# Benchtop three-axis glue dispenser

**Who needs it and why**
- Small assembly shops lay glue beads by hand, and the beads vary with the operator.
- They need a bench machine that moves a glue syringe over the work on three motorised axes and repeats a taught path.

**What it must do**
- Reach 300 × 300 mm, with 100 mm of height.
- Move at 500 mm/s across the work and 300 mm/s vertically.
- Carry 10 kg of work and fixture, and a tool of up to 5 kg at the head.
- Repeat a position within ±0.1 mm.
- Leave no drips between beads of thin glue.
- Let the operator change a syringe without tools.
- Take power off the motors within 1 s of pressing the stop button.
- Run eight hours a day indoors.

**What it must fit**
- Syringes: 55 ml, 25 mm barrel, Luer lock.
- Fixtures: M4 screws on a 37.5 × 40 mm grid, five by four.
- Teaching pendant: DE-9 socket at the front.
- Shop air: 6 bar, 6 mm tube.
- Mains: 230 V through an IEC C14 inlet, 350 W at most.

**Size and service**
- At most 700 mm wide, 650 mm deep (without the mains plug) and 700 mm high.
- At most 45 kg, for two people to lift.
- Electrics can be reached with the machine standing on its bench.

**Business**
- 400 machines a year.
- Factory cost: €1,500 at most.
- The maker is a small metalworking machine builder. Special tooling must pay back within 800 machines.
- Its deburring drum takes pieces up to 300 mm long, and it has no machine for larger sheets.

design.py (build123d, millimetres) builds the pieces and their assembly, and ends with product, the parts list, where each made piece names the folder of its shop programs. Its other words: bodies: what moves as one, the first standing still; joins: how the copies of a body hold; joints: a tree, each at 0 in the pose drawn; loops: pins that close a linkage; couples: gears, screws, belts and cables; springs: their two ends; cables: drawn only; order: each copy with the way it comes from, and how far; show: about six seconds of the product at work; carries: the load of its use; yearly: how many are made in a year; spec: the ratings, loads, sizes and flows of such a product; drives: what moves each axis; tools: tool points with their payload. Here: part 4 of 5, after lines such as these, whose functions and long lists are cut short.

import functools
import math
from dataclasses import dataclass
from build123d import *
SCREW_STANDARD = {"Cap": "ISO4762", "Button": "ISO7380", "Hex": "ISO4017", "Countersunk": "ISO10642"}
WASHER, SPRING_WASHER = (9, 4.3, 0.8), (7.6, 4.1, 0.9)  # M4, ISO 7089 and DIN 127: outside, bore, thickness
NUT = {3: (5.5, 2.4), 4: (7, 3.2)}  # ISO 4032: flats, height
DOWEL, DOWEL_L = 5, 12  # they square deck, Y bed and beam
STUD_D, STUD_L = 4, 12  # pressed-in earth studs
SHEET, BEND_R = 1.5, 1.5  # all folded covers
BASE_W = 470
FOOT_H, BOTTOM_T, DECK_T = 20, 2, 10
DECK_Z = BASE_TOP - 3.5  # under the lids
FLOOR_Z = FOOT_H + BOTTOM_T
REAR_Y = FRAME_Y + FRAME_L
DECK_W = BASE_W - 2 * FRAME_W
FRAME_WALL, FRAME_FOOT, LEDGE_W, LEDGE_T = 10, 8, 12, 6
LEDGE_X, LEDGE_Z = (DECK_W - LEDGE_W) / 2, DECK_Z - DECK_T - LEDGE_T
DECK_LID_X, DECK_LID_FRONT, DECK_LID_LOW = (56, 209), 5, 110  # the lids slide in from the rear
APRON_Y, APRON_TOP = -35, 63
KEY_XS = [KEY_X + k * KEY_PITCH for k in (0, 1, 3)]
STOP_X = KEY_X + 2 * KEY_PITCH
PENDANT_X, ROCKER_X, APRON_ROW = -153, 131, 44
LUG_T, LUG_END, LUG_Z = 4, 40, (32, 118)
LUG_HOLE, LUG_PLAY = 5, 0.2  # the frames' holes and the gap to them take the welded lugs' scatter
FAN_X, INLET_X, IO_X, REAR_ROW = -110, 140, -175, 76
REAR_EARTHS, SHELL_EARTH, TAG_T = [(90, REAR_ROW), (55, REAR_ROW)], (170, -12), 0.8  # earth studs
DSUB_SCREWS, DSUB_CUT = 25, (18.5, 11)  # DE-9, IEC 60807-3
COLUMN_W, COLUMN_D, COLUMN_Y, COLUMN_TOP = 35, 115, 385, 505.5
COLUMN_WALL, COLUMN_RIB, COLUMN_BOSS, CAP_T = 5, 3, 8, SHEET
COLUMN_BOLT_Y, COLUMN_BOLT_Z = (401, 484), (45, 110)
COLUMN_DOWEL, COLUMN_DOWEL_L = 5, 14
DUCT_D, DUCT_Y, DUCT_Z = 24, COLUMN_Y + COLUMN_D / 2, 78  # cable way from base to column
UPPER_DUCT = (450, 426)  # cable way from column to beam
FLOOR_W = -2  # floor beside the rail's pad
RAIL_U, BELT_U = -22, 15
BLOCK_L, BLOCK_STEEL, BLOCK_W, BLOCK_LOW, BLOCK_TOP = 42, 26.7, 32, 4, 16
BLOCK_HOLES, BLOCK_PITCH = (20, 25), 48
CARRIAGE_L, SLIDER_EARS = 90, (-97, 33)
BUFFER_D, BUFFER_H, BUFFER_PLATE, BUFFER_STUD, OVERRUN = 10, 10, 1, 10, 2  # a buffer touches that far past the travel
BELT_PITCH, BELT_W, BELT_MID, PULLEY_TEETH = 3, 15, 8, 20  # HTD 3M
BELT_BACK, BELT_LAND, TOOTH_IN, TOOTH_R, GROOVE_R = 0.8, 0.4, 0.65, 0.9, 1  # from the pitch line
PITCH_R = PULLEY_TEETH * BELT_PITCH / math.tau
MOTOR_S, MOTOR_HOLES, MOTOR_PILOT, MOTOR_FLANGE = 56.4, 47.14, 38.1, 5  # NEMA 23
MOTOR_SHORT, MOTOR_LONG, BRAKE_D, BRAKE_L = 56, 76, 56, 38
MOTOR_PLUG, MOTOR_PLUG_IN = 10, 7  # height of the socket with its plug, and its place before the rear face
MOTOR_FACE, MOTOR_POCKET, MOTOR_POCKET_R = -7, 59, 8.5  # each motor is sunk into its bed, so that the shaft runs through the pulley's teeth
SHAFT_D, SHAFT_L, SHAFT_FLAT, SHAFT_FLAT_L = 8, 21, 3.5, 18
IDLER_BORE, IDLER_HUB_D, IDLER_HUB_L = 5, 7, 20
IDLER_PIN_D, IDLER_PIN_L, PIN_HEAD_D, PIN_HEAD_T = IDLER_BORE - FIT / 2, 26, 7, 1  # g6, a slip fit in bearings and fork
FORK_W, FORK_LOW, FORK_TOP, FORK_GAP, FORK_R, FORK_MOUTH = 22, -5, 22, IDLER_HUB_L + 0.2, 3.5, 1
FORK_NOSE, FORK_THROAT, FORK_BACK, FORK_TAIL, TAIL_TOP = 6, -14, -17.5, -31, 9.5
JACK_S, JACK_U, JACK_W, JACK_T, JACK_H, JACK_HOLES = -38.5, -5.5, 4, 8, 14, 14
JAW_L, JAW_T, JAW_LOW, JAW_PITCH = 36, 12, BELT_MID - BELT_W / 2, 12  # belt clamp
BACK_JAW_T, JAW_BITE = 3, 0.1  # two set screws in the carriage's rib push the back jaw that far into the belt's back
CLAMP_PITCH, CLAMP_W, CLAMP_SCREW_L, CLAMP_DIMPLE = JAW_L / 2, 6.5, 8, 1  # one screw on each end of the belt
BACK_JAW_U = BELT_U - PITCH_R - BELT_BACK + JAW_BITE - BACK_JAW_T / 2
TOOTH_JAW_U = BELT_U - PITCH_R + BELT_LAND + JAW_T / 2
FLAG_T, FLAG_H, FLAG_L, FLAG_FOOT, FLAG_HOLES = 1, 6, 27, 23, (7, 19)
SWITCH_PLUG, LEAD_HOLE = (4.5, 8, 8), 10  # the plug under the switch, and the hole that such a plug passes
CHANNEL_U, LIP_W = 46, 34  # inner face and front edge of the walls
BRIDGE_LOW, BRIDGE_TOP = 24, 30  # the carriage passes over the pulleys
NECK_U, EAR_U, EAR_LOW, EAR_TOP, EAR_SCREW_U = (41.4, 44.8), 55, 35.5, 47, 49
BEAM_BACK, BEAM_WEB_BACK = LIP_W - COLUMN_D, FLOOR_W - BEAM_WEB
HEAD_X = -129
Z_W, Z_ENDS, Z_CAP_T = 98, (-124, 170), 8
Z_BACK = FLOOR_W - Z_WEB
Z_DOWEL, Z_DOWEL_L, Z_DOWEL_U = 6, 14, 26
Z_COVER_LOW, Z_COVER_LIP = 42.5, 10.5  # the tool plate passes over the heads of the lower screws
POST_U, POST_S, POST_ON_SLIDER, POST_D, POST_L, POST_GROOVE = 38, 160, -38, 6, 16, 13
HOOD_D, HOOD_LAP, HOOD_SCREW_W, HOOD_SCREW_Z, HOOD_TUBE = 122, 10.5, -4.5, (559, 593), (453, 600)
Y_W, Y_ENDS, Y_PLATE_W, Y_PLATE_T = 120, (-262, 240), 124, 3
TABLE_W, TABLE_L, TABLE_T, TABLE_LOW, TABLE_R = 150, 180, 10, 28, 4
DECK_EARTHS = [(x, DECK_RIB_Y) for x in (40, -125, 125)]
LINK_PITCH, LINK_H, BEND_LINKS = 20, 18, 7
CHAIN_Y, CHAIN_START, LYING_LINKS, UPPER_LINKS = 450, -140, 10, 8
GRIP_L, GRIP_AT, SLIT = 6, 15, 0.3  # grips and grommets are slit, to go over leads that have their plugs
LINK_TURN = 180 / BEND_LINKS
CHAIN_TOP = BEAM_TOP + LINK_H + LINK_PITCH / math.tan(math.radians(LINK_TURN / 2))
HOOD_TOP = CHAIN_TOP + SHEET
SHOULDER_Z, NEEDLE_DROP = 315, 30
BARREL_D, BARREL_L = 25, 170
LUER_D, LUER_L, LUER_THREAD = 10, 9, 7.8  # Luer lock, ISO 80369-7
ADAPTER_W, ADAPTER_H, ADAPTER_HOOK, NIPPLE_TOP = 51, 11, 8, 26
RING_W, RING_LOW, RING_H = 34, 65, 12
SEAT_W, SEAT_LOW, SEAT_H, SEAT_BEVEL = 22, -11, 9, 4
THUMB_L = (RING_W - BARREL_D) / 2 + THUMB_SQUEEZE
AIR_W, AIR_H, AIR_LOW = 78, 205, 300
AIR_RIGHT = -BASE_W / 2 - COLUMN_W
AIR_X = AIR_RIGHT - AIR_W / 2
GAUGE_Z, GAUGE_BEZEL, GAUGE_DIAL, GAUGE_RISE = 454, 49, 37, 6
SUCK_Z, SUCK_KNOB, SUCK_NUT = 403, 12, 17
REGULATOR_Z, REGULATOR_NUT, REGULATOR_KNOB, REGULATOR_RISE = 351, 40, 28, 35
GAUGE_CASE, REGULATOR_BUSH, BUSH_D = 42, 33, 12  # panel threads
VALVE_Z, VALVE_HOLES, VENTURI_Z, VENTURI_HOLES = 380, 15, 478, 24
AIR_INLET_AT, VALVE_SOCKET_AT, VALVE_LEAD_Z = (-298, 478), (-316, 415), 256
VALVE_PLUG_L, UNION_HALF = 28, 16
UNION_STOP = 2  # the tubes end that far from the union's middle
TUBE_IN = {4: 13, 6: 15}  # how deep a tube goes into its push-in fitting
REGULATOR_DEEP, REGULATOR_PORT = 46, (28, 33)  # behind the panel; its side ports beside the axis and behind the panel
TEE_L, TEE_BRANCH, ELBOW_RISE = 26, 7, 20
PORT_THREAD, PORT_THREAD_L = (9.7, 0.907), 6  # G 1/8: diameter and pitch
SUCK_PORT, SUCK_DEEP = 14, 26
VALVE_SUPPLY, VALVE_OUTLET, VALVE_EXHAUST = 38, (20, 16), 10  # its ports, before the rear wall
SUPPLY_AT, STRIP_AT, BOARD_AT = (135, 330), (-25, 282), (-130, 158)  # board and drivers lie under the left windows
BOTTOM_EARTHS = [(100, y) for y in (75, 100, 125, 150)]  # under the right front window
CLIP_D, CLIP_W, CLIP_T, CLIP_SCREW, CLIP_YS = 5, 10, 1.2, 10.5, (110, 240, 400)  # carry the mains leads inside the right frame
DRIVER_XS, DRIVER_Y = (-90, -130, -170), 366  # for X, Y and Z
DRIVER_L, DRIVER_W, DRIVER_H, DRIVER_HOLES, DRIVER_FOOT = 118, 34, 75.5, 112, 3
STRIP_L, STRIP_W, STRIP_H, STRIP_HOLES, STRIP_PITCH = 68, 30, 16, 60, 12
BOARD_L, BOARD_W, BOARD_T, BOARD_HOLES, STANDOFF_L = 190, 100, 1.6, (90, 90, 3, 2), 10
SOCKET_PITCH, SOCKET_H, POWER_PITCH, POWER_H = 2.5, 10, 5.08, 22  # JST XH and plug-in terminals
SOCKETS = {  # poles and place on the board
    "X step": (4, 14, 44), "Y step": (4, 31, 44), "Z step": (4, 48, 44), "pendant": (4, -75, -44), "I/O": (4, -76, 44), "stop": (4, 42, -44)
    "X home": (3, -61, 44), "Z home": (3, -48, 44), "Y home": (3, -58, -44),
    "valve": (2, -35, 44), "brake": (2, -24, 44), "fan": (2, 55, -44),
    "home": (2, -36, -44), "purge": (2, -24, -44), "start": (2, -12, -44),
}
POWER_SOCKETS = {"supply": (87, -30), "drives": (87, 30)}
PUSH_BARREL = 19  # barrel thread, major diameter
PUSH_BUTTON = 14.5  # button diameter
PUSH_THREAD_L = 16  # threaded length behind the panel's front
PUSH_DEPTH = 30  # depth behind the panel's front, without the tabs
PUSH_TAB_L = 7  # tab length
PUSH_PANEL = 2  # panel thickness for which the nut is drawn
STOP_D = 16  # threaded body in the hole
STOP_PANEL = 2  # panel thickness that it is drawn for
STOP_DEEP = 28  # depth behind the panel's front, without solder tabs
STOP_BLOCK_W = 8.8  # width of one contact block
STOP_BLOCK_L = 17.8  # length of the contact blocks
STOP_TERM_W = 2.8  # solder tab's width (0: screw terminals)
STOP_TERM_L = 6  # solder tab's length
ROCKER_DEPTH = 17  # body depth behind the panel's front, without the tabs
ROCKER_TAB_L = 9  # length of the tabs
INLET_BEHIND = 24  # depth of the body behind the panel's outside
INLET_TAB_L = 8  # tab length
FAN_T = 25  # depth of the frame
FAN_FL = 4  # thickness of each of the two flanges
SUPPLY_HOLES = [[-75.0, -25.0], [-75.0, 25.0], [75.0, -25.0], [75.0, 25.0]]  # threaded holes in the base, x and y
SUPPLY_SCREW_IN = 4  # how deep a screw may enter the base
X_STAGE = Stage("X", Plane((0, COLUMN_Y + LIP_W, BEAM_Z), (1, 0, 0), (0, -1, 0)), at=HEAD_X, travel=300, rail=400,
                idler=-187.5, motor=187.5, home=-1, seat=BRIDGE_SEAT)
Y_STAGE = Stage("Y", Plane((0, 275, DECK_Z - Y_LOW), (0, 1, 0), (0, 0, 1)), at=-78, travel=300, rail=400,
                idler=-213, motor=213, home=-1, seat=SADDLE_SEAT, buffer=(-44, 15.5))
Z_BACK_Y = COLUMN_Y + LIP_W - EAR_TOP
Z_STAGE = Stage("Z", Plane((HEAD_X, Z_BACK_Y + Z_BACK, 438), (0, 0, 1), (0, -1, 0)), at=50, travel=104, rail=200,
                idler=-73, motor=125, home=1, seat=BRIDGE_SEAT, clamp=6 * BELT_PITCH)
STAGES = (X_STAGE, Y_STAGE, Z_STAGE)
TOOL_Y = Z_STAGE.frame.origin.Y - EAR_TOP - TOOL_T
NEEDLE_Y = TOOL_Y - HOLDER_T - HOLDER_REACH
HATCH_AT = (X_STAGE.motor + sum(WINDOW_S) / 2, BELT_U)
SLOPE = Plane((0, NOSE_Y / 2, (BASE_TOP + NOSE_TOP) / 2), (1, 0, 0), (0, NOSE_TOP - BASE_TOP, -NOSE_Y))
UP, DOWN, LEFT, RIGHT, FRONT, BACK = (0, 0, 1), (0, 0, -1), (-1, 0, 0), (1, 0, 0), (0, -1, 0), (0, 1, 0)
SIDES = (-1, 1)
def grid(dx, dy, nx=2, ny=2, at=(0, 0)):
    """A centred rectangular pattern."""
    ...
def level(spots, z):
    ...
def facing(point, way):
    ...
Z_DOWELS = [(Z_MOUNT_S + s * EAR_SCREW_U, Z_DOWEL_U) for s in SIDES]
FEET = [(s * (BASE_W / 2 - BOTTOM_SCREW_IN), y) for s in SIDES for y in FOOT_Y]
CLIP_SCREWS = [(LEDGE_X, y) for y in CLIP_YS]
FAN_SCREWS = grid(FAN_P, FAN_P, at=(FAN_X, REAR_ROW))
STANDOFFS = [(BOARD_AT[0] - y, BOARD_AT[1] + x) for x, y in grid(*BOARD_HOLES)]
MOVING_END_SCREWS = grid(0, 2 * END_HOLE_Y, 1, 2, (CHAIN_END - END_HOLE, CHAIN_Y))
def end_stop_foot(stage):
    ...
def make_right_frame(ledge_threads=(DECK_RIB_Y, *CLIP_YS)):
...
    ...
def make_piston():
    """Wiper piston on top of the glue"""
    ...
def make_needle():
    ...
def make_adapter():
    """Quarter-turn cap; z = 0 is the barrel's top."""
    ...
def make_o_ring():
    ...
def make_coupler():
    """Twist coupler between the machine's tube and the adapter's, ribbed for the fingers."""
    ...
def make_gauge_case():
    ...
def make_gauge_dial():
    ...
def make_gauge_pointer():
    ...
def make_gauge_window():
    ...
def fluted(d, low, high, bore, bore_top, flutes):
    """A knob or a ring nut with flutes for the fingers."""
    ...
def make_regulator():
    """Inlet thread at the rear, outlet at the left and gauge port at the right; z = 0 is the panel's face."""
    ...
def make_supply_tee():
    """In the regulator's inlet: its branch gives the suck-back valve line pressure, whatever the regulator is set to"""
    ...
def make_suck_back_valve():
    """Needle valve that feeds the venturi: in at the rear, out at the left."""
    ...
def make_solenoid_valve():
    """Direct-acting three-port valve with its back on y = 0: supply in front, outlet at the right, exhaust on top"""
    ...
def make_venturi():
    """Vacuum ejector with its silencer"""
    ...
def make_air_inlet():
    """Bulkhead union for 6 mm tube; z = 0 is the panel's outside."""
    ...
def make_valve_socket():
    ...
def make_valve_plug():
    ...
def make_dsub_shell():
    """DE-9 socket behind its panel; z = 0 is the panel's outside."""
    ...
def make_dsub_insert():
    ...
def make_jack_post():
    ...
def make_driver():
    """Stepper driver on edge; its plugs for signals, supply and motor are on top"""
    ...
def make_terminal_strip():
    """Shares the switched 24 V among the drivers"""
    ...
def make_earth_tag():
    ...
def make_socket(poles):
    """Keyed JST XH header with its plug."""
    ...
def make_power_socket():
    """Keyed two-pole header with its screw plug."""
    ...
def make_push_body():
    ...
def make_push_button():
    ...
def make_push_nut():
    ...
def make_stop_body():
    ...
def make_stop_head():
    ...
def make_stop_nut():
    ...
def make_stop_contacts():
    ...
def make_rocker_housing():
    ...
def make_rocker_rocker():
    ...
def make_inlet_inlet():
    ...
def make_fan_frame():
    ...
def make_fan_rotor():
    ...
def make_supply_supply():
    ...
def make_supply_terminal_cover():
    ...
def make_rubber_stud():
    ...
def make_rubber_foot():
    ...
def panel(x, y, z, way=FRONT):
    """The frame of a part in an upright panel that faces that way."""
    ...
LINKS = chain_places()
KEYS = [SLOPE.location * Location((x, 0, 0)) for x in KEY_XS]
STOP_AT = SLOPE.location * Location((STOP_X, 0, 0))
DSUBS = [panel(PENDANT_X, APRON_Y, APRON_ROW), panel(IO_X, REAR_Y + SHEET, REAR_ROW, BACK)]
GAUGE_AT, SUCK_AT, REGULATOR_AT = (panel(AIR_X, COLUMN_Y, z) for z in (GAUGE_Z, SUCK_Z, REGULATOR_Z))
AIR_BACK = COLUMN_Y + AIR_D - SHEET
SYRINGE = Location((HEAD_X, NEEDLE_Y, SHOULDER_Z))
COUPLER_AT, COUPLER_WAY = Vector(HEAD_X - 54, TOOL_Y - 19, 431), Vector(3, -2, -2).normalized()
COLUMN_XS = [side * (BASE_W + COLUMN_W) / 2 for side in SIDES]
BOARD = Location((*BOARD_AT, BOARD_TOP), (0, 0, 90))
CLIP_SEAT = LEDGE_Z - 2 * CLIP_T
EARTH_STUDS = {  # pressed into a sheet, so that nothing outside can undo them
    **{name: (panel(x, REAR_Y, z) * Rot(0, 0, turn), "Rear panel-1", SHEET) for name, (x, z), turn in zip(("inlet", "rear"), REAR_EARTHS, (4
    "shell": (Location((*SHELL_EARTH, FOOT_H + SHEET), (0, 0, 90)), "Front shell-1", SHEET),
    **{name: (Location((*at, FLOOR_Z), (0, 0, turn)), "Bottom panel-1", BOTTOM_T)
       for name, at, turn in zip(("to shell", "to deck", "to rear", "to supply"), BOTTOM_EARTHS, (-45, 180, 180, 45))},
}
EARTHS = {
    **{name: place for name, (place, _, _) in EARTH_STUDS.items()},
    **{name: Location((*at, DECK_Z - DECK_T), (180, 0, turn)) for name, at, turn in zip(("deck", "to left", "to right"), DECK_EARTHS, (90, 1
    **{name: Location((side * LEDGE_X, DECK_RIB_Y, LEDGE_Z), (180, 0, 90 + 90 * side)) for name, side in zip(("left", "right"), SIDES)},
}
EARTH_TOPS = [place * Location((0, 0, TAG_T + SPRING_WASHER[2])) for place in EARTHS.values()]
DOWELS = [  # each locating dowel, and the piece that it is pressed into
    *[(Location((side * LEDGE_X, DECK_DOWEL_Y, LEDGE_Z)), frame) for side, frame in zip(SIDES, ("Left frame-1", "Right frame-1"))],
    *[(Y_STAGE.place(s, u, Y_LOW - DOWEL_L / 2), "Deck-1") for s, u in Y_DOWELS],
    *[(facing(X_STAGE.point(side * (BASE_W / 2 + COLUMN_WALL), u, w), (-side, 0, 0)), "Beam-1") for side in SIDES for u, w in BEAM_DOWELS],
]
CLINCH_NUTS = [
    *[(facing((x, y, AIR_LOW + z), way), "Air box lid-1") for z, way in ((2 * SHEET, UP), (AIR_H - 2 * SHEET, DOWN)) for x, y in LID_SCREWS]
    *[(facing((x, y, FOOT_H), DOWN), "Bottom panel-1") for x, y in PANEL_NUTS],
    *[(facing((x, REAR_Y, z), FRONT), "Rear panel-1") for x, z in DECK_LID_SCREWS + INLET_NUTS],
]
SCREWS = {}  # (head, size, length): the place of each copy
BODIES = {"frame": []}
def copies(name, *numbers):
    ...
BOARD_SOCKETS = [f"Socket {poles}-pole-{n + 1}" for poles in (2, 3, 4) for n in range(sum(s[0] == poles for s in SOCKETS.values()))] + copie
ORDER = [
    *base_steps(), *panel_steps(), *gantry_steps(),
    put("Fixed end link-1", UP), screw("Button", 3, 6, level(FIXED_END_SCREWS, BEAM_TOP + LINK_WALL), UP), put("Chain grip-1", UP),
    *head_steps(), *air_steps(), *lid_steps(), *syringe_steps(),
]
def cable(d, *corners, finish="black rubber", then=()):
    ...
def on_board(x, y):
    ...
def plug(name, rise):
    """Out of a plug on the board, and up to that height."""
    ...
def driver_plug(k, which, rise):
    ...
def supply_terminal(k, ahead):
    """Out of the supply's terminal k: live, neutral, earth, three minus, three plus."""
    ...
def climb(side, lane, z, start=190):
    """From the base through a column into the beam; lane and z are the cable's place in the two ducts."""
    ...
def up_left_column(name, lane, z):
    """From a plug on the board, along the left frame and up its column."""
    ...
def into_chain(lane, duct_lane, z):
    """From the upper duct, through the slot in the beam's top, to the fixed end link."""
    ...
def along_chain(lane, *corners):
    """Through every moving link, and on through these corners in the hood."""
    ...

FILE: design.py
def wiring():
    x, y, z = STAGES
    top, reach = CHAIN_TOP - LINK_H / 2, MOTOR_S / 2 + MOTOR_PLUG
    x_socket = x.point(x.motor - reach, BELT_U, MOTOR_FACE - MOTOR_SHORT + MOTOR_PLUG_IN)
    y_socket = y.point(y.motor - reach, BELT_U, MOTOR_FACE - MOTOR_LONG + MOTOR_PLUG_IN)
    z_socket = z.point(z.motor, BELT_U - reach, MOTOR_FACE - MOTOR_LONG + MOTOR_PLUG_IN)
    inlet_y, rocker_y = REAR_Y + SHEET - INLET_BEHIND - INLET_TAB_L, APRON_Y + ROCKER_DEPTH + ROCKER_TAB_L
    tags = {name: (Plane(p).from_local_coords((16, 0, 2)), Plane(p).from_local_coords((28, 0, 3))) for name, p in EARTHS.items()}
    over, low = FLOOR_Z + DRIVER_H + 20, FLOOR_Z + 3

    def switch(stage, behind):
        return [stage.point(*stage.lead_hole()[0], -w) for w in (behind, SWITCH_PLUG[2])]

    def in_hood(lane, turn_x, far_y, socket):
        """Round over the motor, and down into the free bay beside it."""
        bay = socket + (20, 0, 0)
        return along_chain(lane, (turn_x, CHAIN_Y + lane, top), (turn_x, far_y, top), (bay.X, far_y, top), bay, socket)

    def behind_slope(at, depth, up=0):
        return [SLOPE.from_local_coords((at, up, -depth - gap)) for gap in (12, 0)]

    def earth(*corners):
        return cable(2.5, *corners, finish="#9ab520 plastic")

    mains = []
    for k, (finish, side) in enumerate((("brown plastic", 1), ("blue plastic", -1))):
        tab, high = APRON_ROW + side * 5.5, REAR_ROW + 3
        clipped = [(LEDGE_X + CLIP_SCREW + side * CLIP_D / 4, at, LEDGE_Z - CLIP_T - CLIP_D / 2) for at in (CLIP_YS[-1] + 30, CLIP_YS[0] - 30)]
        mains += [
            cable(2.5, *[(INLET_X + side * 7, inlet_y - gap, high) for gap in (0, 22)], *clipped, (ROCKER_X + 10, 30, tab), (ROCKER_X + 10, rocker_y, tab), finish=finish),
            cable(2.5, *supply_terminal(k, 60), (ROCKER_X, 40, tab), (ROCKER_X, rocker_y, tab), finish=finish)]
    z_switch = switch(z, 28)
    return mains + [
        earth((INLET_X, inlet_y, REAR_ROW + 8), (INLET_X, 475, REAR_ROW + 8), (INLET_X - 25, 475, REAR_ROW + 22), *reversed(tags["inlet"])),
        earth(*tags["rear"], *[(REAR_EARTHS[1][0], at, low) for at in (REAR_Y - 10, BOTTOM_EARTHS[2][1])], *reversed(tags["to rear"])),
        earth(*tags["to supply"], *reversed(supply_terminal(2, 30))),
        earth(*tags["to deck"], *[(DECK_EARTHS[0][0], BOTTOM_EARTHS[1][1], at) for at in (low, over)], *reversed(tags["deck"])),
        *[earth(*tags["to " + name], *reversed(tags[name])) for name in ("shell", "left", "right")],
        *[cable(2.5, *supply_terminal(k, 30 - 3 * side), *[p + (side * POWER_PITCH / 2, 0, 0) for p in reversed(plug("supply", 72 - 2 * side))], finish=finish)
          for k, side, finish in ((5, -1, "black plastic"), (6, 1, "red plastic"))],
        cable(5, *plug("drives", 76), *[(STRIP_AT[0] - 18, STRIP_AT[1] - 7.5, at) for at in (76, FLOOR_Z + STRIP_H - 3)]),  # its cores part for the two rows
        *[cable(5, *driver_plug(k, "supply", over), *[(STRIP_AT[0] + at, STRIP_AT[1] + 7.5, high) for high in (over, FLOOR_Z + STRIP_H - 3)]) for k, at in enumerate((18, 6, -6))],
        *[cable(4, *plug(f"{stage.name} step", over - 6), *reversed(driver_plug(k, "signal", over - 6)), finish="grey plastic") for k, stage in enumerate(STAGES)],
        cable(6, *driver_plug(0, "motor", over), (130, DUCT_Y, 112), *climb(1, 0, 0), (x.motor, *UPPER_DUCT),
              (x_socket.X - 24, x_socket.Y, UPPER_DUCT[1]), x_socket - Vector(24, 0, 0), x_socket),
        cable(6, *driver_plug(1, "motor", over), *[(DRIVER_XS[1], DUCT_Y, at) for at in (over, y_socket.Z)], y_socket - Vector(0, 25, 0), y_socket),
        cable(6, *driver_plug(2, "motor", over), (DRIVER_XS[2], DUCT_Y - 6, over), *climb(-1, -6, 0, -DRIVER_XS[2]), *into_chain(-10, -6, 0),
              then=in_hood(-10, HEAD_X - 1, CHAIN_Y - 50, z_socket)),
        cable(4, *up_left_column("brake", 5, -6), *into_chain(10, 5, -6), then=in_hood(10, HEAD_X + 4, CHAIN_Y + 36, z_socket + (0, BRAKE_L, 0))),
        cable(3, *up_left_column("Z home", -4, 6), *into_chain(-3, -4, 6), finish="grey plastic",
              then=along_chain(-3, *[(HEAD_X - 11, at, top) for at in (CHAIN_Y - 3, z_switch[0].Y)], (z_switch[0].X, z_switch[0].Y, top), *z_switch)),
        cable(3, *up_left_column("X home", -4, -6), *switch(x, UPPER_DUCT[0] - 4 - x.frame.origin.Y), finish="grey plastic"),
        cable(3, *plug("Y home", 105), *switch(y, 40), finish="grey plastic"),
        cable(4, *up_left_column("valve", 4, 6)[:-1], (AIR_RIGHT + 22, DUCT_Y, VALVE_LEAD_Z),
              (AIR_RIGHT - 10, DUCT_Y, VALVE_LEAD_Z), (*VALVE_SOCKET_AT, VALVE_LEAD_Z + 3), (*VALVE_SOCKET_AT, AIR_LOW - VALVE_PLUG_L)),
        cable(3, (*VALVE_SOCKET_AT, AIR_LOW + 12), (*VALVE_SOCKET_AT, AIR_LOW + 23), (AIR_X - 29, AIR_BACK - 16, AIR_LOW + 28),
              (AIR_X - 29, AIR_BACK - 16, VALVE_Z + 35), (AIR_X - 17, AIR_BACK - 16, VALVE_Z + 35)),
        cable(3, *plug("fan", 52), (-62, 260, 52), (-62, 465, 52), (FAN_X, 480, REAR_ROW - 29), (FAN_X, REAR_Y - FAN_T, REAR_ROW - 29)),
        cable(4, *plug("pendant", 62), (PENDANT_X, 10, APRON_ROW), (PENDANT_X, APRON_Y + 9, APRON_ROW), finish="grey plastic"),
        cable(4, *plug("I/O", 96), *[(-DECK_W / 2, at, 96) for at in (100, 460)], (IO_X, 490, REAR_ROW), (IO_X, REAR_Y + SHEET - 9, REAR_ROW), finish="grey plastic"),
        *[cable(3, *plug(name, 62 + 5 * k), *behind_slope(at, PUSH_DEPTH + PUSH_TAB_L)) for k, (name, at) in enumerate(zip(("home", "purge", "start"), KEY_XS))],
        *[cable(1.6, *[p + (0, (k - 1.5) * SOCKET_PITCH, 0) for p in plug("stop", 57)], *behind_slope(STOP_X + at, STOP_DEEP + STOP_TERM_L, up), finish="red plastic")
          for k, (at, up) in enumerate(grid(STOP_BLOCK_W, STOP_BLOCK_L - 1.6 * STOP_TERM_W))],
    ]


def tubing():
    pale, blue = "#e4e2da plastic", "blue plastic"
    ends = [COUPLER_AT + COUPLER_WAY * (15 * side) for side in SIDES]
    nipple = SHOULDER_Z + BARREL_L + NIPPLE_TOP
    outside = HEAD_X - Z_W / 2 - 15
    loop = [["head", [HEAD_X - 67, 355, 505], [-0.25, -0.8, -0.55]], ["slide", [HEAD_X - 77, 315, 460], [0.1, -0.6, -0.8]], ["slide", list(ends[0]), list(COUPLER_WAY)]]
    inlet_y, port_y, suck_y = COLUMN_Y + REGULATOR_DEEP, COLUMN_Y + REGULATOR_PORT[1], COLUMN_Y + SUCK_PORT
    left, right = (AIR_X + side * REGULATOR_PORT[0] for side in SIDES)
    outlet_x = AIR_X + VALVE_OUTLET[0]

    def elbow(x, y, z, tube, rise):
        """From the bottom of a fitting that faces up, to that height."""
        return [(x, y, z + ELBOW_RISE - TUBE_IN[tube]), (x, y, rise)]

    return [
        cable(6, (*AIR_INLET_AT, AIR_LOW + UNION_STOP), (*AIR_INLET_AT, AIR_LOW + 22), (AIR_X, AIR_INLET_AT[1], REGULATOR_Z),
              (AIR_X, inlet_y + TEE_L - TUBE_IN[6], REGULATOR_Z), finish=blue),
        cable(6, *elbow(left, port_y, REGULATOR_Z, 6, 435), *reversed(elbow(AIR_X, AIR_BACK - VALVE_SUPPLY, VALVE_Z, 6, 435)), finish=blue),
        cable(4, *elbow(right, port_y, REGULATOR_Z, 4, GAUGE_Z), (AIR_X, port_y, GAUGE_Z), finish=blue),
        cable(4, *elbow(AIR_X, inlet_y + TEE_BRANCH, REGULATOR_Z, 4, SUCK_Z), (AIR_X, COLUMN_Y + SUCK_DEEP, SUCK_Z), finish=blue),
        cable(4, (AIR_X, suck_y, SUCK_Z), (left, suck_y, SUCK_Z), (left, suck_y, VENTURI_Z), (AIR_X, AIR_BACK - 45, VENTURI_Z), (AIR_X, AIR_BACK - 20, VENTURI_Z), finish=blue),
        cable(4, (AIR_X, AIR_BACK - VALVE_EXHAUST, VALVE_Z + 50), (AIR_X, AIR_BACK - VALVE_EXHAUST, VENTURI_Z - 8), finish=blue),
        cable(4, *elbow(outlet_x, AIR_BACK - VALVE_OUTLET[1], VALVE_Z, 4, UPPER_DUCT[1]), (outlet_x, *UPPER_DUCT), *into_chain(3, 0, 0), finish=pale,
              then=along_chain(3, (HEAD_X - 30, *HOOD_TUBE), (outside, *HOOD_TUBE), (outside + 6, 390, 535)) + loop),
        {"d": 4, "finish": pale, "through": [
            ["slide", list(ends[1]), list(COUPLER_WAY)], ["slide", [HEAD_X - 20, NEEDLE_Y - 24, 445], [0.4, -0.2, 0.9]],
            ["slide", [HEAD_X - 1, NEEDLE_Y - 30, 535], [0.08, 0, 1]], ["slide", [HEAD_X, NEEDLE_Y - 15, 556], list(BACK)],
            ["slide", [HEAD_X, NEEDLE_Y, 535], list(DOWN)], ["slide", [HEAD_X, NEEDLE_Y, nipple - 4], list(DOWN)]]},
    ]


def screws(head, size, length):
    piece = {"Cap": make_cap_screw, "Button": make_button_screw, "Hex": make_hex_screw, "Countersunk": make_countersunk_screw}[head](size, length)
    return [place * piece for place in SCREWS[head, size, length]]


if __name__ == "__main__":
    cheek, lug, end_plate, column_cap, z_cap = make_shell_cheek(), make_shell_lug(), make_y_end_plate(), make_column_cap(), make_z_cap()
    fork, jack_block, back_jaw, carriage_jaw, flag = make_idler_fork(), make_jack_block(), make_back_jaw(), make_carriage_jaw(), make_flag()
    long_rail, ball_block, buffer, home_switch, link = make_rail(X_STAGE.rail), make_ball_block(), make_buffer(), make_home_switch(), make_chain_link()
    rotor, pulley, idler, set_screw, post = make_motor_rotor(), make_pulley(), make_idler(), make_set_screw(), make_spring_post()
    idler_hub, idler_pin, dowel, earth_stud, deck_lid = make_idler_hub(), make_idler_pin(), make_dowel(DOWEL, DOWEL_L), make_earth_stud(), make_deck_lid()
    column_dowel, head_dowel, grommet = make_dowel(COLUMN_DOWEL, COLUMN_DOWEL_L), make_dowel(Z_DOWEL, Z_DOWEL_L), make_grommet(COLUMN_WALL, LEAD_HOLE)
    lock_m3, lock_m4, nut_m4, panel_nut = make_lock_nut(3), make_lock_nut(4), make_nut(4, *NUT[4]), make_nut(BUSH_D, SUCK_NUT, 4)
    clinch_nut, standoff, earth_tag, driver, power_socket = make_clinch_nut(), make_standoff(), make_earth_tag(), make_driver(), make_power_socket()
    button_body, button_cap, button_nut, foot_stud, foot = make_push_body(), make_push_button(), make_push_nut(), make_rubber_stud(), make_rubber_foot()
    duct_grommet, chain_grip, p_clip = make_grommet(COLUMN_WALL, DUCT_D), make_chain_grip(), make_p_clip()
    end_stop, buffer_stud, clamp_screw = make_end_stop(), make_buffer_stud(), make_set_screw(CLAMP_SCREW_L)
    washer, spring_washer = ring(*WASHER), ring(*SPRING_WASHER)
    dsub_shell, dsub_insert, jack_post = make_dsub_shell(), make_dsub_insert(), make_jack_post()
    assembly = Compound(children=[
        Location((0, 0, DECK_Z)) * make_deck(),  # Deck-1
        *[Location((side * sum(DECK_LID_X) / 2, 0, 0)) * deck_lid for side in SIDES],  # Deck lid
        *[place * dowel for place, _ in DOWELS],  # Locating dowel
        Location((-BASE_W / 2, 0, 0)) * make_left_frame(),  # Left frame-1
        Location((BASE_W / 2, 0, 0)) * make_right_frame(),  # Right frame-1
        Location((0, 0, 0)) * make_front_shell(),  # Front shell-1
        *[Location((side * (BASE_W - SHEET) / 2, 0, 0)) * cheek for side in SIDES],  # Shell cheek
        *[Location((side * (BASE_W / 2 - FRAME_WALL - LUG_PLAY - LUG_T / 2), 0, 0)) * lug for side in SIDES],  # Shell lug
        Location((0, 0, FOOT_H)) * make_bottom_panel(),  # Bottom panel-1
        Location((0, REAR_Y, 0)) * make_rear_panel(),  # Rear panel-1
        *[Location((x, y, FOOT_H)) * foot_stud for x, y in FEET],  # Foot stud
        *[Location((x, y, FOOT_H)) * foot for x, y in FEET],  # Foot
        Y_STAGE.place(0) * make_y_bed(),  # Y bed-1
        Y_STAGE.place(0) * make_y_cover(),  # Y cover-1
        *[Y_STAGE.place(s) * end_plate for s in (Y_ENDS[0] - Y_PLATE_T, Y_ENDS[1])],  # Y end plate
        Y_STAGE.place(Y_STAGE.at) * make_saddle(),  # Saddle-1
        Y_STAGE.place(Y_STAGE.at, 0, TABLE_LOW) * make_table(),  # Table-1
        Location((-BASE_W / 2, COLUMN_Y, 0)) * make_left_column(),  # Left column-1
        Location((BASE_W / 2, COLUMN_Y, 0)) * make_right_column(),  # Right column-1
        *[facing((side * (BASE_W / 2 + COLUMN_WALL), y, DUCT_Z), (-side, 0, 0)) * column_dowel for side in SIDES for y in COLUMN_BOLT_Y],  # Column dowel
        *[Location((x, COLUMN_Y, z)) * column_cap for z in (COLUMN_TOP - CAP_T, FLOOR_Z) for x in COLUMN_XS],  # Column cap
        *[facing((AIR_RIGHT, y, z), LEFT) * grommet for y, z in ((DUCT_Y, VALVE_LEAD_Z), UPPER_DUCT)],  # Column grommet
        *[facing((side * BASE_W / 2, y, z), (-side, 0, 0)) * duct_grommet for side in SIDES for y, z in ((DUCT_Y, DUCT_Z), UPPER_DUCT)],  # Duct grommet
        X_STAGE.place(0) * make_beam(),  # Beam-1
        X_STAGE.place(*HATCH_AT, BEAM_BACK - SHEET) * make_beam_hatch(),  # Beam hatch-1
        X_STAGE.place(0, 0, LIP_W) * make_x_cover(),  # X cover-1
        X_STAGE.place(X_STAGE.at) * make_x_carriage(),  # X carriage-1
        *[Z_STAGE.place(s, u, Z_BACK - Z_DOWEL_L / 2 - 1) * head_dowel for s, u in Z_DOWELS],  # Head dowel
        Z_STAGE.place(0) * make_z_body(),  # Z body-1
        *[Plane(Z_STAGE.point(end, 0, 0), (-side, 0, 0), (0, 0, side)).location * z_cap for end, side in zip(Z_ENDS, SIDES)],  # Z cap
        Z_STAGE.place(0, 0, Z_COVER_LOW) * make_z_cover(),  # Z cover-1
        Location((HEAD_X, Z_BACK_Y, HOOD_TOP)) * make_motor_hood(),  # Motor hood-1
        facing((HEAD_X - Z_W / 2 - SHEET, *HOOD_TUBE), LEFT) * make_grommet(SHEET),  # Hood grommet-1
        Z_STAGE.place(Z_STAGE.at) * make_z_slider(),  # Z slider-1
        Z_STAGE.place(Z_STAGE.at, 0, EAR_TOP) * make_tool_plate(),  # Tool plate-1
        Z_STAGE.place(POST_S, POST_U, FLOOR_W) * post,  # Spring post-1
        facing(Z_STAGE.point(Z_STAGE.at + POST_ON_SLIDER, POST_U, BRIDGE_LOW), BACK) * post,  # Spring post-2
        Location(Z_STAGE.point(SPRING_LOW, POST_U, FLOOR_W + POST_GROOVE)) * make_balance_spring(),  # Balance spring-1
        *[st.place(0, RAIL_U) * long_rail for st in (X_STAGE, Y_STAGE)],  # Long rail
        Z_STAGE.place(0, RAIL_U) * make_rail(Z_STAGE.rail),  # Short rail-1
        *[st.place(st.at + side * BLOCK_PITCH / 2, RAIL_U) * ball_block for st in (X_STAGE, Y_STAGE) for side in SIDES],  # Ball block
        *[Z_STAGE.place(Z_STAGE.at + side * BLOCK_PITCH / 2, RAIL_U) * ball_block for side in SIDES],  # Z ball block
        *[st.place(s, u, end_stop_foot(st)) * end_stop for st in STAGES for s, u in st.end_stops()],  # End stop
        *[st.place(st.at) * facing(at, way) * buffer_stud for st in STAGES for at, way in st.buffers()],  # Buffer stud
        *[st.place(st.at) * facing(at, way) * buffer for st in STAGES for at, way in st.buffers()],  # Buffer
        X_STAGE.place(X_STAGE.motor, BELT_U, MOTOR_FACE, 180) * make_motor(MOTOR_SHORT),  # X motor-1
        Y_STAGE.place(Y_STAGE.motor, BELT_U, MOTOR_FACE, 180) * make_motor(MOTOR_LONG),  # Y motor-1
        Z_STAGE.place(Z_STAGE.motor, BELT_U, MOTOR_FACE, -90) * make_motor(MOTOR_LONG, BRAKE_L),  # Z motor-1
        X_STAGE.wheel(X_STAGE.motor, MOTOR_FACE) * rotor,  # X motor rotor-1
        Y_STAGE.wheel(Y_STAGE.motor, MOTOR_FACE) * rotor,  # Y motor rotor-1
        Z_STAGE.wheel(Z_STAGE.motor, MOTOR_FACE) * rotor,  # Z motor rotor-1
        *[st.wheel(st.motor) * pulley for st in STAGES],  # Pulley
        *[st.wheel(st.motor) * facing(Vector(way) * (tip + 4), way) * set_screw
          for st in STAGES for way, tip in ((RIGHT, SHAFT_FLAT), (BACK, SHAFT_D / 2))],  # Set screw
        *[st.wheel(st.idler) * idler for st in STAGES],  # Idler
        *[st.place(st.idler, BELT_U, BELT_MID) * idler_hub for st in STAGES],  # Idler hub
        *[st.place(st.idler, BELT_U, FORK_LOW) * idler_pin for st in STAGES],  # Idler pin
        *[st.place(st.idler, BELT_U) * fork for st in STAGES],  # Idler fork
        *[st.place(st.idler + JACK_S, BELT_U + JACK_U, FLOOR_W) * jack_block for st in STAGES],  # Jack block
        X_STAGE.place(X_STAGE.idler, BELT_U, BELT_MID) * make_belt(X_STAGE),  # X belt-1
        Y_STAGE.place(Y_STAGE.idler, BELT_U, BELT_MID) * make_belt(Y_STAGE),  # Y belt-1
        Z_STAGE.place(Z_STAGE.idler, BELT_U, BELT_MID) * make_belt(Z_STAGE),  # Z belt-1
        *[st.place(st.at + st.clamp, BACK_JAW_U, JAW_LOW) * back_jaw for st in STAGES],  # Back jaw
        *[st.place(st.at) * facing((s, BACK_JAW_U - BACK_JAW_T / 2 + CLAMP_DIMPLE - CLAMP_SCREW_L, CLAMP_W), FRONT) * clamp_screw
          for st in STAGES for s in st.clamp_screws()],  # Clamp screw
        *[st.place(st.at + st.clamp, TOOTH_JAW_U, JAW_LOW) * carriage_jaw for st in (X_STAGE, Z_STAGE)],  # Carriage jaw
        Y_STAGE.place(Y_STAGE.at, TOOTH_JAW_U, JAW_LOW) * make_saddle_jaw(),  # Saddle jaw-1
        *[st.place(st.switch, RAIL_U, 0, 90 - 90 * st.home) * home_switch for st in STAGES],  # Home switch
        *[st.place(st.at + st.home * CARRIAGE_L / 2, RAIL_U, BLOCK_TOP + FLAG_H / 2) * Rot(0, 90 + 90 * st.home, 0) * flag for st in STAGES],  # Flag
        LINKS[0] * Location((-LINK_PITCH, 0, 0)) * make_fixed_end_link(),  # Fixed end link-1
        *[place * link for place in LINKS[:-1]],  # Chain link
        LINKS[-1] * make_moving_end_link(),  # Moving end link-1
        *[end * Location((side * GRIP_AT, 0, 0)) * chain_grip for end, side in zip((LINKS[0], LINKS[-1]), SIDES)],  # Chain grip
        panel(HEAD_X, TOOL_Y, SHOULDER_Z) * make_holder_plate(),  # Holder plate-1
        SYRINGE * Location((0, 0, RING_LOW)) * make_clamp_ring(),  # Clamp ring-1
        SYRINGE * Location((0, 0, SEAT_LOW)) * make_nose_seat(),  # Nose seat-1
        SYRINGE * facing((-BARREL_D / 2 - THUMB_L, 0, RING_LOW + RING_H / 2), LEFT) * make_thumb_screw(),  # Thumb screw-1
        SYRINGE * make_barrel(),  # Barrel-1
        SYRINGE * Location((0, 0, 0.75 * BARREL_L)) * make_piston(),  # Piston-1
        SYRINGE * make_needle(),  # Needle-1
        SYRINGE * Location((0, 0, BARREL_L)) * make_adapter(),  # Adapter-1
        SYRINGE * Location((0, 0, BARREL_L - 6)) * make_o_ring(),  # O-ring-1
        facing(COUPLER_AT, COUPLER_WAY) * make_coupler(),  # Tube coupler-1
        Location((AIR_RIGHT, COLUMN_Y, AIR_LOW)) * make_air_box(),  # Air box-1
        Location((AIR_RIGHT - AIR_W, COLUMN_Y, AIR_LOW)) * make_air_box_lid(),  # Air box lid-1
        GAUGE_AT * make_gauge_case(),  # Gauge case-1
        GAUGE_AT * make_gauge_dial(),  # Gauge dial-1
        GAUGE_AT * make_gauge_pointer(),  # Gauge pointer-1
        GAUGE_AT * make_gauge_window(),  # Gauge window-1
        panel(AIR_X, COLUMN_Y + SHEET, GAUGE_Z, BACK) * fluted(GAUGE_BEZEL + 1, 0, 6, GAUGE_CASE, 6, 16),  # Gauge nut-1
        REGULATOR_AT * make_regulator(),  # Regulator-1
        REGULATOR_AT * Location((0, 0, -REGULATOR_DEEP)) * make_supply_tee(),  # Supply tee-1
        REGULATOR_AT * fluted(REGULATOR_KNOB, 7.2, REGULATOR_RISE, 20.2, 27.2, 16),  # Regulator knob-1
        REGULATOR_AT * fluted(REGULATOR_NUT, 0, 8, REGULATOR_BUSH, 8, 16),  # Regulator nut-1
        SUCK_AT * make_suck_back_valve(),  # Suck-back valve-1
        SUCK_AT * fluted(SUCK_KNOB, 8, 18, 5.1, 14.1, 12),  # Suck-back knob-1
        SUCK_AT * panel_nut,  # Panel nut-1
        *[Location((x, y, AIR_LOW + SHEET)) * panel_nut for x, y in (AIR_INLET_AT, VALVE_SOCKET_AT)],  # Panel nut
        Location((AIR_X, AIR_BACK, VALVE_Z)) * make_solenoid_valve(),  # Solenoid valve-1
        Location((AIR_X, AIR_BACK, VENTURI_Z)) * make_venturi(),  # Venturi-1
        facing((*AIR_INLET_AT, AIR_LOW), DOWN) * make_air_inlet(),  # Air inlet-1
        facing((*VALVE_SOCKET_AT, AIR_LOW), DOWN) * make_valve_socket(),  # Valve socket-1
        facing((*VALVE_SOCKET_AT, AIR_LOW), DOWN) * make_valve_plug(),  # Valve plug-1
        *[place * button_body for place in KEYS],  # Button body
        *[place * button_cap for place in KEYS],  # Button cap
        *[place * Location((0, 0, PUSH_PANEL - SHEET)) * button_nut for place in KEYS],  # Button nut
        STOP_AT * make_stop_body(),  # Stop body-1
        STOP_AT * make_stop_head(),  # Stop head-1
        STOP_AT * Location((0, 0, STOP_PANEL - SHEET)) * make_stop_nut(),  # Stop nut-1
        STOP_AT * make_stop_contacts(),  # Stop contacts-1
        panel(ROCKER_X, APRON_Y, APRON_ROW) * make_rocker_housing(),  # Rocker housing-1
        panel(ROCKER_X, APRON_Y, APRON_ROW) * make_rocker_rocker(),  # Rocker-1
        *[place * dsub_shell for place in DSUBS],  # D-sub shell
        *[place * dsub_insert for place in DSUBS],  # D-sub insert
        *[place * Location((side * DSUB_SCREWS / 2, 0, 0)) * jack_post for place in DSUBS for side in SIDES],  # Jack post
        panel(INLET_X, REAR_Y + SHEET, REAR_ROW, BACK) * make_inlet_inlet(),  # Mains inlet-1
        panel(FAN_X, REAR_Y, REAR_ROW) * make_fan_frame(),  # Fan frame-1
        panel(FAN_X, REAR_Y, REAR_ROW) * make_fan_rotor(),  # Fan rotor-1
        Location((*SUPPLY_AT, FLOOR_Z), (0, 0, -90)) * make_supply_supply(),  # Power supply-1
        Location((*SUPPLY_AT, FLOOR_Z), (0, 0, -90)) * make_supply_terminal_cover(),  # Terminal cover-1
        *[Location((x, DRIVER_Y, FLOOR_Z)) * driver for x in DRIVER_XS],  # Stepper driver
        Location((*STRIP_AT, FLOOR_Z)) * make_terminal_strip(),  # Terminal strip-1
        *[place * clinch_nut for place, _ in CLINCH_NUTS],  # Clinch nut
        *[Location((x, y, FOOT_H)) * standoff for x, y in STANDOFFS],  # Standoff

        BOARD * Location((0, 0, -BOARD_T)) * make_controller_board(),  # Controller board-1
        *[on_board(x, y) * make_socket(2) for poles, x, y in SOCKETS.values() if poles == 2],  # Socket 2-pole
        *[on_board(x, y) * make_socket(3) for poles, x, y in SOCKETS.values() if poles == 3],  # Socket 3-pole
        *[on_board(x, y) * make_socket(4) for poles, x, y in SOCKETS.values() if poles == 4],  # Socket 4-pole
        *[on_board(x, y) * power_socket for x, y in POWER_SOCKETS.values()],  # Power socket
        *[place * Location((0, 0, -t)) * earth_stud for place, _, t in EARTH_STUDS.values()],  # Earth stud
        *[place * earth_tag for place in EARTHS.values()],  # Earth tag
        *[place * Location((0, 0, TAG_T)) * spring_washer for place in EARTHS.values()],  # Spring washer M4
        *[Location((LEDGE_X + CLIP_SCREW, y, LEDGE_Z), (0, 180, 0)) * p_clip for y in CLIP_YS],  # P-clip
        *[st.place(*st.lock_hole()[0], TAIL_TOP) * washer for st in STAGES],  # Washer M4
        *[facing(p, DOWN) * washer for p in level(CLIP_SCREWS, CLIP_SEAT)],  # Washer M4
        *[facing((x, y, HOOD_TOP), UP) * lock_m3 for x, y in MOVING_END_SCREWS],  # Lock nut M3
        *[facing((x, REAR_Y - FAN_FL, z), FRONT) * lock_m4 for x, z in FAN_SCREWS],  # Lock nut M4
        *[place * nut_m4 for place in EARTH_TOPS[:len(EARTH_STUDS)]],  # Nut M4
        *screws("Button", 3, 6),  # Button screw M3x6
        *screws("Button", 3, 8),  # Button screw M3x8
        *screws("Button", 3, 10),  # Button screw M3x10
        *screws("Button", 4, 5),  # Button screw M4x5
        *screws("Button", 4, 6),  # Button screw M4x6
        *screws("Button", 4, 8),  # Button screw M4x8
        *screws("Button", 4, 10),  # Button screw M4x10
        *screws("Button", 4, 12),  # Button screw M4x12
        *screws("Button", 4, 16),  # Button screw M4x16
        *screws("Cap", 3, 6),  # Cap screw M3x6
        *screws("Cap", 3, 8),  # Cap screw M3x8
        *screws("Cap", 3, 10),  # Cap screw M3x10
        *screws("Cap", 3, 12),  # Cap screw M3x12
        *screws("Cap", 3, 14),  # Cap screw M3x14
        *screws("Cap", 3, 20),  # Cap screw M3x20
        *screws("Cap", 4, 10),  # Cap screw M4x10
        *screws("Cap", 4, 12),  # Cap screw M4x12
        *screws("Cap", 4, 16),  # Cap screw M4x16
        *screws("Cap", 4, 20),  # Cap screw M4x20
        *screws("Cap", 4, 25),  # Cap screw M4x25
        *screws("Cap", 4, 35),  # Cap screw M4x35
        *screws("Cap", 5, 12),  # Cap screw M5x12
        *screws("Cap", 5, 16),  # Cap screw M5x16
        *screws("Cap", 5, 30),  # Cap screw M5x30
        *screws("Cap", 5, 35),  # Cap screw M5x35
        *screws("Cap", 6, 16),  # Cap screw M6x16
        *screws("Countersunk", 3, 8),  # Countersunk screw M3x8
        *screws("Hex", 4, 20),  # Hex screw M4x20
    ])


def thread(male, d, pitch, start, end):
    return {"male": male, "d": d, "pitch": pitch, "from": list(start), "to": list(end)}


def axial(male, d, pitch, start, end):
    return thread(male, d, pitch, (0, 0, start), (0, 0, end))


def bought(name, material, finish, grams, *threads, **more):
    return {"bought": name, "material": material, "finish": finish, "grams": grams, **({"threads": list(threads)} if threads else {}), **more}


def made(material, finish, *names):
    return {name: {"folder": name.lower().replace(" ", "_"), "material": material, "finish": finish} for name in names}


def joint(name, kind, on, moves, at, axis, **more):
    return {"name": name, "type": kind, "on": on, "moves": moves, "at": list(at), "axis": list(axis), **more}


def head_at(x):
    rolled = round(x / (2 * LINK_PITCH))
    move = {"X": x, f"chain {LYING_LINKS + 1}": 0}
    for k in range(4):
        turn = LINK_TURN * (k < rolled)
        move |= {f"chain {LYING_LINKS + 2 + k}": -turn, f"chain {LYING_LINKS + 2 + BEND_LINKS + k}": turn}
    return move


ANODISED, GREY, POWDER = "anodised aluminium", "#9a9b99 anodised aluminium", "#cdcdd0 paint"
LONG_GUIDE = "profile rail and carriages miniature 15, standard, 400 long, 4.61 kN"
SHORT_GUIDE = "profile rail and carriages miniature 15, standard, 200 long, 4.61 kN"
MOTORS = {
    "X motor": ("NEMA stepper motor 23, 56 x 56, D shaft 8, 1.2 N m, 2.8 A", 530),
    "Y motor": ("NEMA stepper motor 23, 56 x 76, D shaft 8, 1.9 N m, 2.8 A", 880),
    "Z motor": ("NEMA stepper motor 23, D shaft 8, 1.9 N m, 2.8 A, with power-off brake 24 V 5 W 2 N m", 1210),
}
IDLER = "toothed idler pulley HTD 3M, 20 teeth, 15 mm belt, with two ball bearings, bore 5"
BUFFER = "rubber stop buffer 10 x 10, 80 Shore A, one stud M4 x 10"
CHAIN = "drag chain 14 x 30, pitch 20, radius 45, end brackets with strain relief"
GAUGE = "panel pressure gauge, 0 to 10 bar, back entry, with push-in elbow"
REGULATOR = "relieving air pressure regulator, 0.5 to 7 bar, panel mount, with push-in fittings"
NEEDLE_VALVE = "panel needle valve for 4 mm tube, 10 bar"
PUSH_BUTTON = "panel push button 19 mm, momentary, flush, 5 A"
STOP_BUTTON = "emergency stop button 16 mm, 30 mm head, twist release, 2 NC"
ROCKER = "lit rocker switch 32 x 25, cut-out 30.2 x 22.2, 2-pole, 16 A, 230 V"
DSUB = "D-sub socket DE-9, solder cups"
FAN = "axial fan 60 x 60 x 25, 24 V 2 W, 38 m3/h"
SUPPLY = "enclosed power supply 24 V 350 W, 14.6 A, 215 x 115 x 30"
FOOT = "rubber foot with stud 30 x 20, M8 x 20, 39 kg"
BEAD_Z = Y_STAGE.point(0, 0, TABLE_LOW + TABLE_T).Z + 0.5 - (SHOULDER_Z - NEEDLE_DROP)  # the needle half a millimetre over the table
AXES = ((X_STAGE, "frame", "head", "Carriage jaw-1"), (Y_STAGE, "frame", "table", "Saddle jaw-1"), (Z_STAGE, "head", "slide", "Carriage jaw-2"))

product = {
    "name": "Benchtop three-axis glue dispenser",
    "yearly": 400,
    "pieces": {
        **made("aluminium 6063-T6", ANODISED, "Left frame", "Right frame", "Left column", "Right column", "Beam", "X cover", "X carriage",
               "Y bed", "Saddle", "Z body", "Z slider"),
        **made("aluminium 6063-T6", GREY, "Y cover"),
        **made("aluminium 6061-T6", GREY, "Table"),
        **made("aluminium 6061-T6", ANODISED, "Deck", "Tool plate", "Z cap", "Idler fork", "Jack block", "Back jaw", "Carriage jaw", "Saddle jaw",
               "End stop", "Holder plate", "Clamp ring", "Nose seat"),
        **made("aluminium 5052-H32", ANODISED, "Y end plate", "Column cap", "Beam hatch", "Motor hood", "Z cover"),
        **made("aluminium 5052-H32", GREY, "Deck lid"),
        **made("steel DC01", POWDER, "Front shell", "Shell cheek", "Shell lug", "Bottom panel", "Rear panel", "Air box", "Air box lid"),
        **made("stainless steel 304", "stainless steel", "Flag"),
        **made("spring steel", "blackened steel", "Balance spring"),
        **made("FR4", "green plastic", "Controller board"),
        "Long rail": bought(LONG_GUIDE, "bearing steel", "ground steel", 424),
        "Short rail": bought(SHORT_GUIDE, "bearing steel", "ground steel", 212),
        **{name: bought(guide, "bearing steel", "ground steel", 59, *[thread(False, 3, 0.5, (*p, BLOCK_TOP), (*p, BLOCK_TOP - 4)) for p in grid(*BLOCK_HOLES)])
           for name, guide in (("Ball block", LONG_GUIDE), ("Z ball block", SHORT_GUIDE))},
        **{name: bought(unit, "laminated steel", "black paint", grams) for name, (unit, grams) in MOTORS.items()},
        **{name + " rotor": bought(unit, "steel", "ground steel", 170) for name, (unit, _) in MOTORS.items()},
        "Pulley": bought("timing pulley HTD 3M, 20 teeth, 15 mm belt, bore 8, without hub", "aluminium 6061", "aluminium", 11,
                         *[thread(False, 3, 0.5, *[Vector(way) * r for r in (SHAFT_D / 2, PITCH_R - BELT_LAND)]) for way in (RIGHT, BACK)]),
        "Idler": bought(IDLER, "aluminium 6061", "aluminium", 11),
        "Idler hub": bought(IDLER, "bearing steel", "ground steel", 3),
        **{f"{st.name} belt": bought(f"timing belt round-tooth 3 mm, 15 wide, open, {2 * (st.motor - st.idler) + PULLEY_TEETH * BELT_PITCH:.0f} long",
                                     "rubber", "black rubber", round(0.09 * (st.motor - st.idler)), flexible=True) for st in STAGES},
        "Idler pin": bought(f"ground hinge pin with head, {IDLER_BORE} g6 x {IDLER_PIN_L - PIN_HEAD_T}", "steel", "ground steel", 4.2),
        "Locating dowel": {"bought": f"ISO2338 {DOWEL}x{DOWEL_L}"},
        "Column dowel": {"bought": f"ISO2338 {COLUMN_DOWEL}x{COLUMN_DOWEL_L}"},
        "Head dowel": {"bought": f"ISO2338 {Z_DOWEL}x{Z_DOWEL_L}"},
        "Buffer stud": bought(BUFFER, "zinc steel", "zinc steel", 1.5, axial(True, 4, 0.7, 0, -BUFFER_STUD)),
        "Buffer": bought(BUFFER, "rubber", "black rubber", 0.8),
        "Home switch": bought("slotted optical switch, 5 mm slot, NPN, 5 to 24 V, with keyed 3-pole plug", "PBT", "black plastic", 3),
        "Spring post": bought("anchor post for tension springs, M4", "steel", "blackened steel", 4, axial(True, 4, 0.7, 0, -6)),
        **{name: bought(CHAIN, "PA6", "black plastic", 5) for name in ("Chain link", "Fixed end link", "Moving end link")},
        "Chain grip": bought(CHAIN, "rubber", "black rubber", 3),
        "P-clip": bought("nylon P-clip 5 mm, 10 wide, M4, black", "PA6", "black plastic", 0.6),
        "Duct grommet": bought("slit rubber grommet for a 24 mm hole, 5 mm wall", "rubber", "black rubber", 1.4),
        "Column grommet": bought("slit rubber grommet for a 10 mm hole, 5 mm wall", "rubber", "black rubber", 0.6),
        "Hood grommet": bought("slit rubber grommet for an 8 mm hole, 8 x 5, 1.5 mm panel", "rubber", "black rubber", 0.3),
        "Barrel": bought("dispensing syringe barrel 55 ml, light-blocking, Luer lock, 7 bar", "PP", "black plastic", 17, axial(False, LUER_THREAD, 2.5, -LUER_L, -1)),
        "Piston": bought("wiper piston for a 55 ml barrel", "LDPE", "white plastic", 2),
        "Needle": bought("tapered dispensing needle, Luer lock", "stainless steel 304", "stainless steel", 3, axial(True, LUER_THREAD, 2.5, -3, -LUER_L)),
        "Adapter": bought("quarter-turn air adapter for a 55 ml barrel", "acetal (POM)", "#0f6b45 plastic", 14),
        "O-ring": {"bought": "ORING 19x2"},
        "Tube coupler": bought("twist coupler for 4 mm air tube", "acetal (POM)", "black plastic", 3),
        "Thumb screw": bought(f"knurled thumb screw M4 x {THUMB_L:g}, nylon tip", "stainless steel 303", "stainless steel", 2, axial(True, 4, 0.7, 0, -THUMB_L)),
        "Gauge case": bought(GAUGE, "steel", "chrome", 70, axial(True, GAUGE_CASE, 1, 0, -24)),
        "Gauge dial": bought(GAUGE, "aluminium", "white paint", 3),
        "Gauge pointer": bought(GAUGE, "aluminium", "black paint", 0.2),
        "Gauge window": bought(GAUGE, "PC", "clear", 1.3),
        "Gauge nut": bought("panel ring nut M42 x 1", "PA6", "black plastic", 4, axial(False, GAUGE_CASE, 1, 0, 6)),
        "Regulator": bought(REGULATOR, "aluminium A380", "#2a62bd paint", 190, axial(True, REGULATOR_BUSH, 1.5, 0, 7),
                            axial(False, *PORT_THREAD, -REGULATOR_DEEP, PORT_THREAD_L + 1 - REGULATOR_DEEP)),
        "Supply tee": bought("push-in run tee G 1/8, for 6 mm tube, with a 4 mm branch, 10 bar", "brass", "nickel", 16, axial(True, *PORT_THREAD, 0, PORT_THREAD_L)),
        "Regulator knob": bought(REGULATOR, "acetal (POM)", "#1f66cc plastic", 12),
        "Regulator nut": bought("panel ring nut M33 x 1.5", "acetal (POM)", "#2a62bd plastic", 4, axial(False, REGULATOR_BUSH, 1.5, 0, 8)),
        "Suck-back valve": bought(NEEDLE_VALVE, "brass", "nickel", 45, axial(True, BUSH_D, 1, 0, 6)),
        "Suck-back knob": bought(NEEDLE_VALVE, "ABS", "black plastic", 1),
        "Panel nut": bought("panel nut M12 x 1", "brass", "nickel", 4, axial(False, BUSH_D, 1, 0, 4)),
        "Solenoid valve": bought("direct-acting solenoid valve 3/2, 24 V 3 W, vacuum to 8 bar, with push-in fittings", "aluminium", "black paint", 130,
                                 *[thread(False, 3, 0.5, (s * VALVE_HOLES / 2, 0, 0), (s * VALVE_HOLES / 2, -8, 0)) for s in SIDES]),
        "Venturi": bought("vacuum ejector with silencer, for 4 mm tube", "aluminium", "aluminium", 40,
                          *[thread(False, 3, 0.5, (s * VENTURI_HOLES / 2, 0, 0), (s * VENTURI_HOLES / 2, -8, 0)) for s in SIDES]),
        "Air inlet": bought("push-in bulkhead union for 6 mm tube, 10 bar", "brass", "black plastic", 16, axial(True, BUSH_D, 1, 0, -UNION_HALF)),
        "Valve socket": bought("circular panel socket GX12, 2 poles, 5 A", "zinc", "nickel", 6, axial(True, BUSH_D, 1, 0, -12), axial(True, BUSH_D, 1, 2, 8)),
        "Valve plug": bought("circular cable plug GX12, 2 poles, 5 A", "zinc", "dark grey paint", 11, axial(False, BUSH_D, 1, 2.5, 8)),
        "Button body": bought(PUSH_BUTTON, "stainless steel 304", "stainless steel", 21.6, axial(True, PUSH_BARREL, 1, 0, -PUSH_THREAD_L)),
        "Button cap": bought(PUSH_BUTTON, "stainless steel 304", "stainless steel", 3.6),
        "Button nut": bought(PUSH_BUTTON, "nickel brass", "nickel", 4.2, axial(False, PUSH_BARREL, 1, -PUSH_PANEL, -PUSH_PANEL - 3)),
        "Stop body": bought(STOP_BUTTON, "PA6", "black plastic", 5, axial(True, STOP_D, 1, -9.5, -0.5)),
        "Stop head": bought(STOP_BUTTON, "PA6", "#b81e2c plastic", 6),
        "Stop nut": bought(STOP_BUTTON, "PA6", "grey plastic", 1.5, axial(False, STOP_D, 1, -STOP_PANEL - 3.9, -STOP_PANEL)),
        "Stop contacts": bought(STOP_BUTTON, "PA6", "grey plastic", 5),
        "Rocker housing": bought(ROCKER, "PA66", "black plastic", 12),
        "Rocker": bought(ROCKER, "PC", "#a51722 plastic", 4),
        "D-sub shell": bought(DSUB, "steel", "nickel", 5, *[thread(False, 3, 0.5, (s * DSUB_SCREWS / 2, 0, -SHEET), (s * DSUB_SCREWS / 2, 0, -6)) for s in SIDES]),
        "D-sub insert": bought(DSUB, "PBT", "#1d5fa8 plastic", 2),
        "Jack post": bought("D-sub jack post, M3 stud", "brass", "nickel", 1, axial(True, 3, 0.5, 0, -6)),
        "Mains inlet": bought("IEC appliance inlet C14, 10 A, with fuse T4A, screwed, 6.3 mm tabs", "PA6", "black plastic", 18),
        "Fan frame": bought(FAN, "PBT-GF30", "black plastic", 38),
        "Fan rotor": bought(FAN, "PBT-GF30", "dark grey plastic", 26),
        "Power supply": bought(SUPPLY, "aluminium", "aluminium", 760, *[thread(False, 4, 0.7, (*p, 0), (*p, SUPPLY_SCREW_IN)) for p in SUPPLY_HOLES]),
        "Terminal cover": bought(SUPPLY, "PC", "clear", 2.6),
        "Stepper driver": bought("two-phase microstepping driver, 20 to 50 V, 4.2 A peak", "aluminium", "black paint", 280),
        "Terminal strip": bought("distribution terminal strip, a plus and a minus row of 4 screws, 25 A", "PA6", "black plastic", 45),
        **{f"Socket {poles}-pole": bought(f"JST XH header and plug, {poles} poles, 3 A", "PA66", "white plastic", 0.5) for poles in (2, 3, 4)},
        "Power socket": bought("plug-in terminal block, 2 poles, 5.08 pitch, 12 A", "PA66", "green plastic", 5),
        "Earth tag": bought("ring terminal M4, protective earth", "copper", "tin", 1),
        "Foot stud": bought(FOOT, "zinc steel", "zinc steel", 16, axial(True, 8, 1.25, 0, 20)),
        "Foot": bought(FOOT, "rubber", "black rubber", 13),
        "Clinch nut": {"bought": "CLINCH M3"},
        "Earth stud": {"bought": f"STUD M{STUD_D}x{STUD_L}"},
        "Standoff": {"bought": f"STANDOFF M3x{STANDOFF_L}"},
        "Set screw": {"bought": "ISO4026 M3x4"},
        "Clamp screw": {"bought": f"ISO4026 M3x{CLAMP_SCREW_L}"},
        **{f"Lock nut M{d}": {"bought": f"ISO10511 M{d}"} for d in (3, 4)},
        "Washer M4": {"bought": "ISO7089 M4"},
        "Spring washer M4": bought("spring lock washer M4, DIN 127 B, 4.1 x 7.6 x 0.9", "spring steel", "zinc steel", 0.2),
        "Nut M4": {"bought": "ISO4032 M4"},
        **{f"{head} screw M{size}x{length}": {"bought": f"{SCREW_STANDARD[head]} M{size}x{length}", "finish": "stainless steel"} for head, size, length in SCREWS},
    },
    "bodies": BODIES,
    "joins": [
        *[[name, "Front shell-1", "weld"] for name in copies("Shell cheek", 1, 2) + copies("Shell lug", 1, 2)],  # TIG, in a jig, before coating
        *[[f"Column dowel-{n}", "Left frame-1" if n < 3 else "Right frame-1", "press"] for n in (1, 2, 3, 4)],
        *[[f"Head dowel-{n}", "X carriage-1", "press"] for n in (1, 2)],
        *[[f"Locating dowel-{n}", host, "press"] for n, (_, host) in enumerate(DOWELS, 1)],
        *[[f"Clinch nut-{n}", host, "press"] for n, (_, host) in enumerate(CLINCH_NUTS, 1)],
        *[[f"Earth stud-{n}", host, "press"] for n, (_, host, _) in enumerate(EARTH_STUDS.values(), 1)],
        *[[f"Standoff-{n + 1}", "Bottom panel-1", "press"] for n in range(len(STANDOFFS))],
        *[[name, "Controller board-1", "solder"] for name in BOARD_SOCKETS],
        # The lying links are snapped together and hinge like the rest; the last of them lifts at the left end of X
        *[[f"Chain link-{n + 1}", f"Chain link-{n}" if n else "Fixed end link-1", "linked"] for n in range(LYING_LINKS)],
        ["Rocker housing-1", "Front shell-1", "snap"],
        ["Piston-1", "Barrel-1", "press"],  # its lips only wipe: the air drives it down as the glue is used
        ["O-ring-1", "Adapter-1", "press"],  # stretched into its groove
        ["O-ring-1", "Barrel-1", "press"],  # squeezed 17%; it comes out by hand with the adapter
        ["Gauge pointer-1", "Gauge case-1", "press"],
        ["Gauge window-1", "Gauge case-1", "crimp"],
    ],
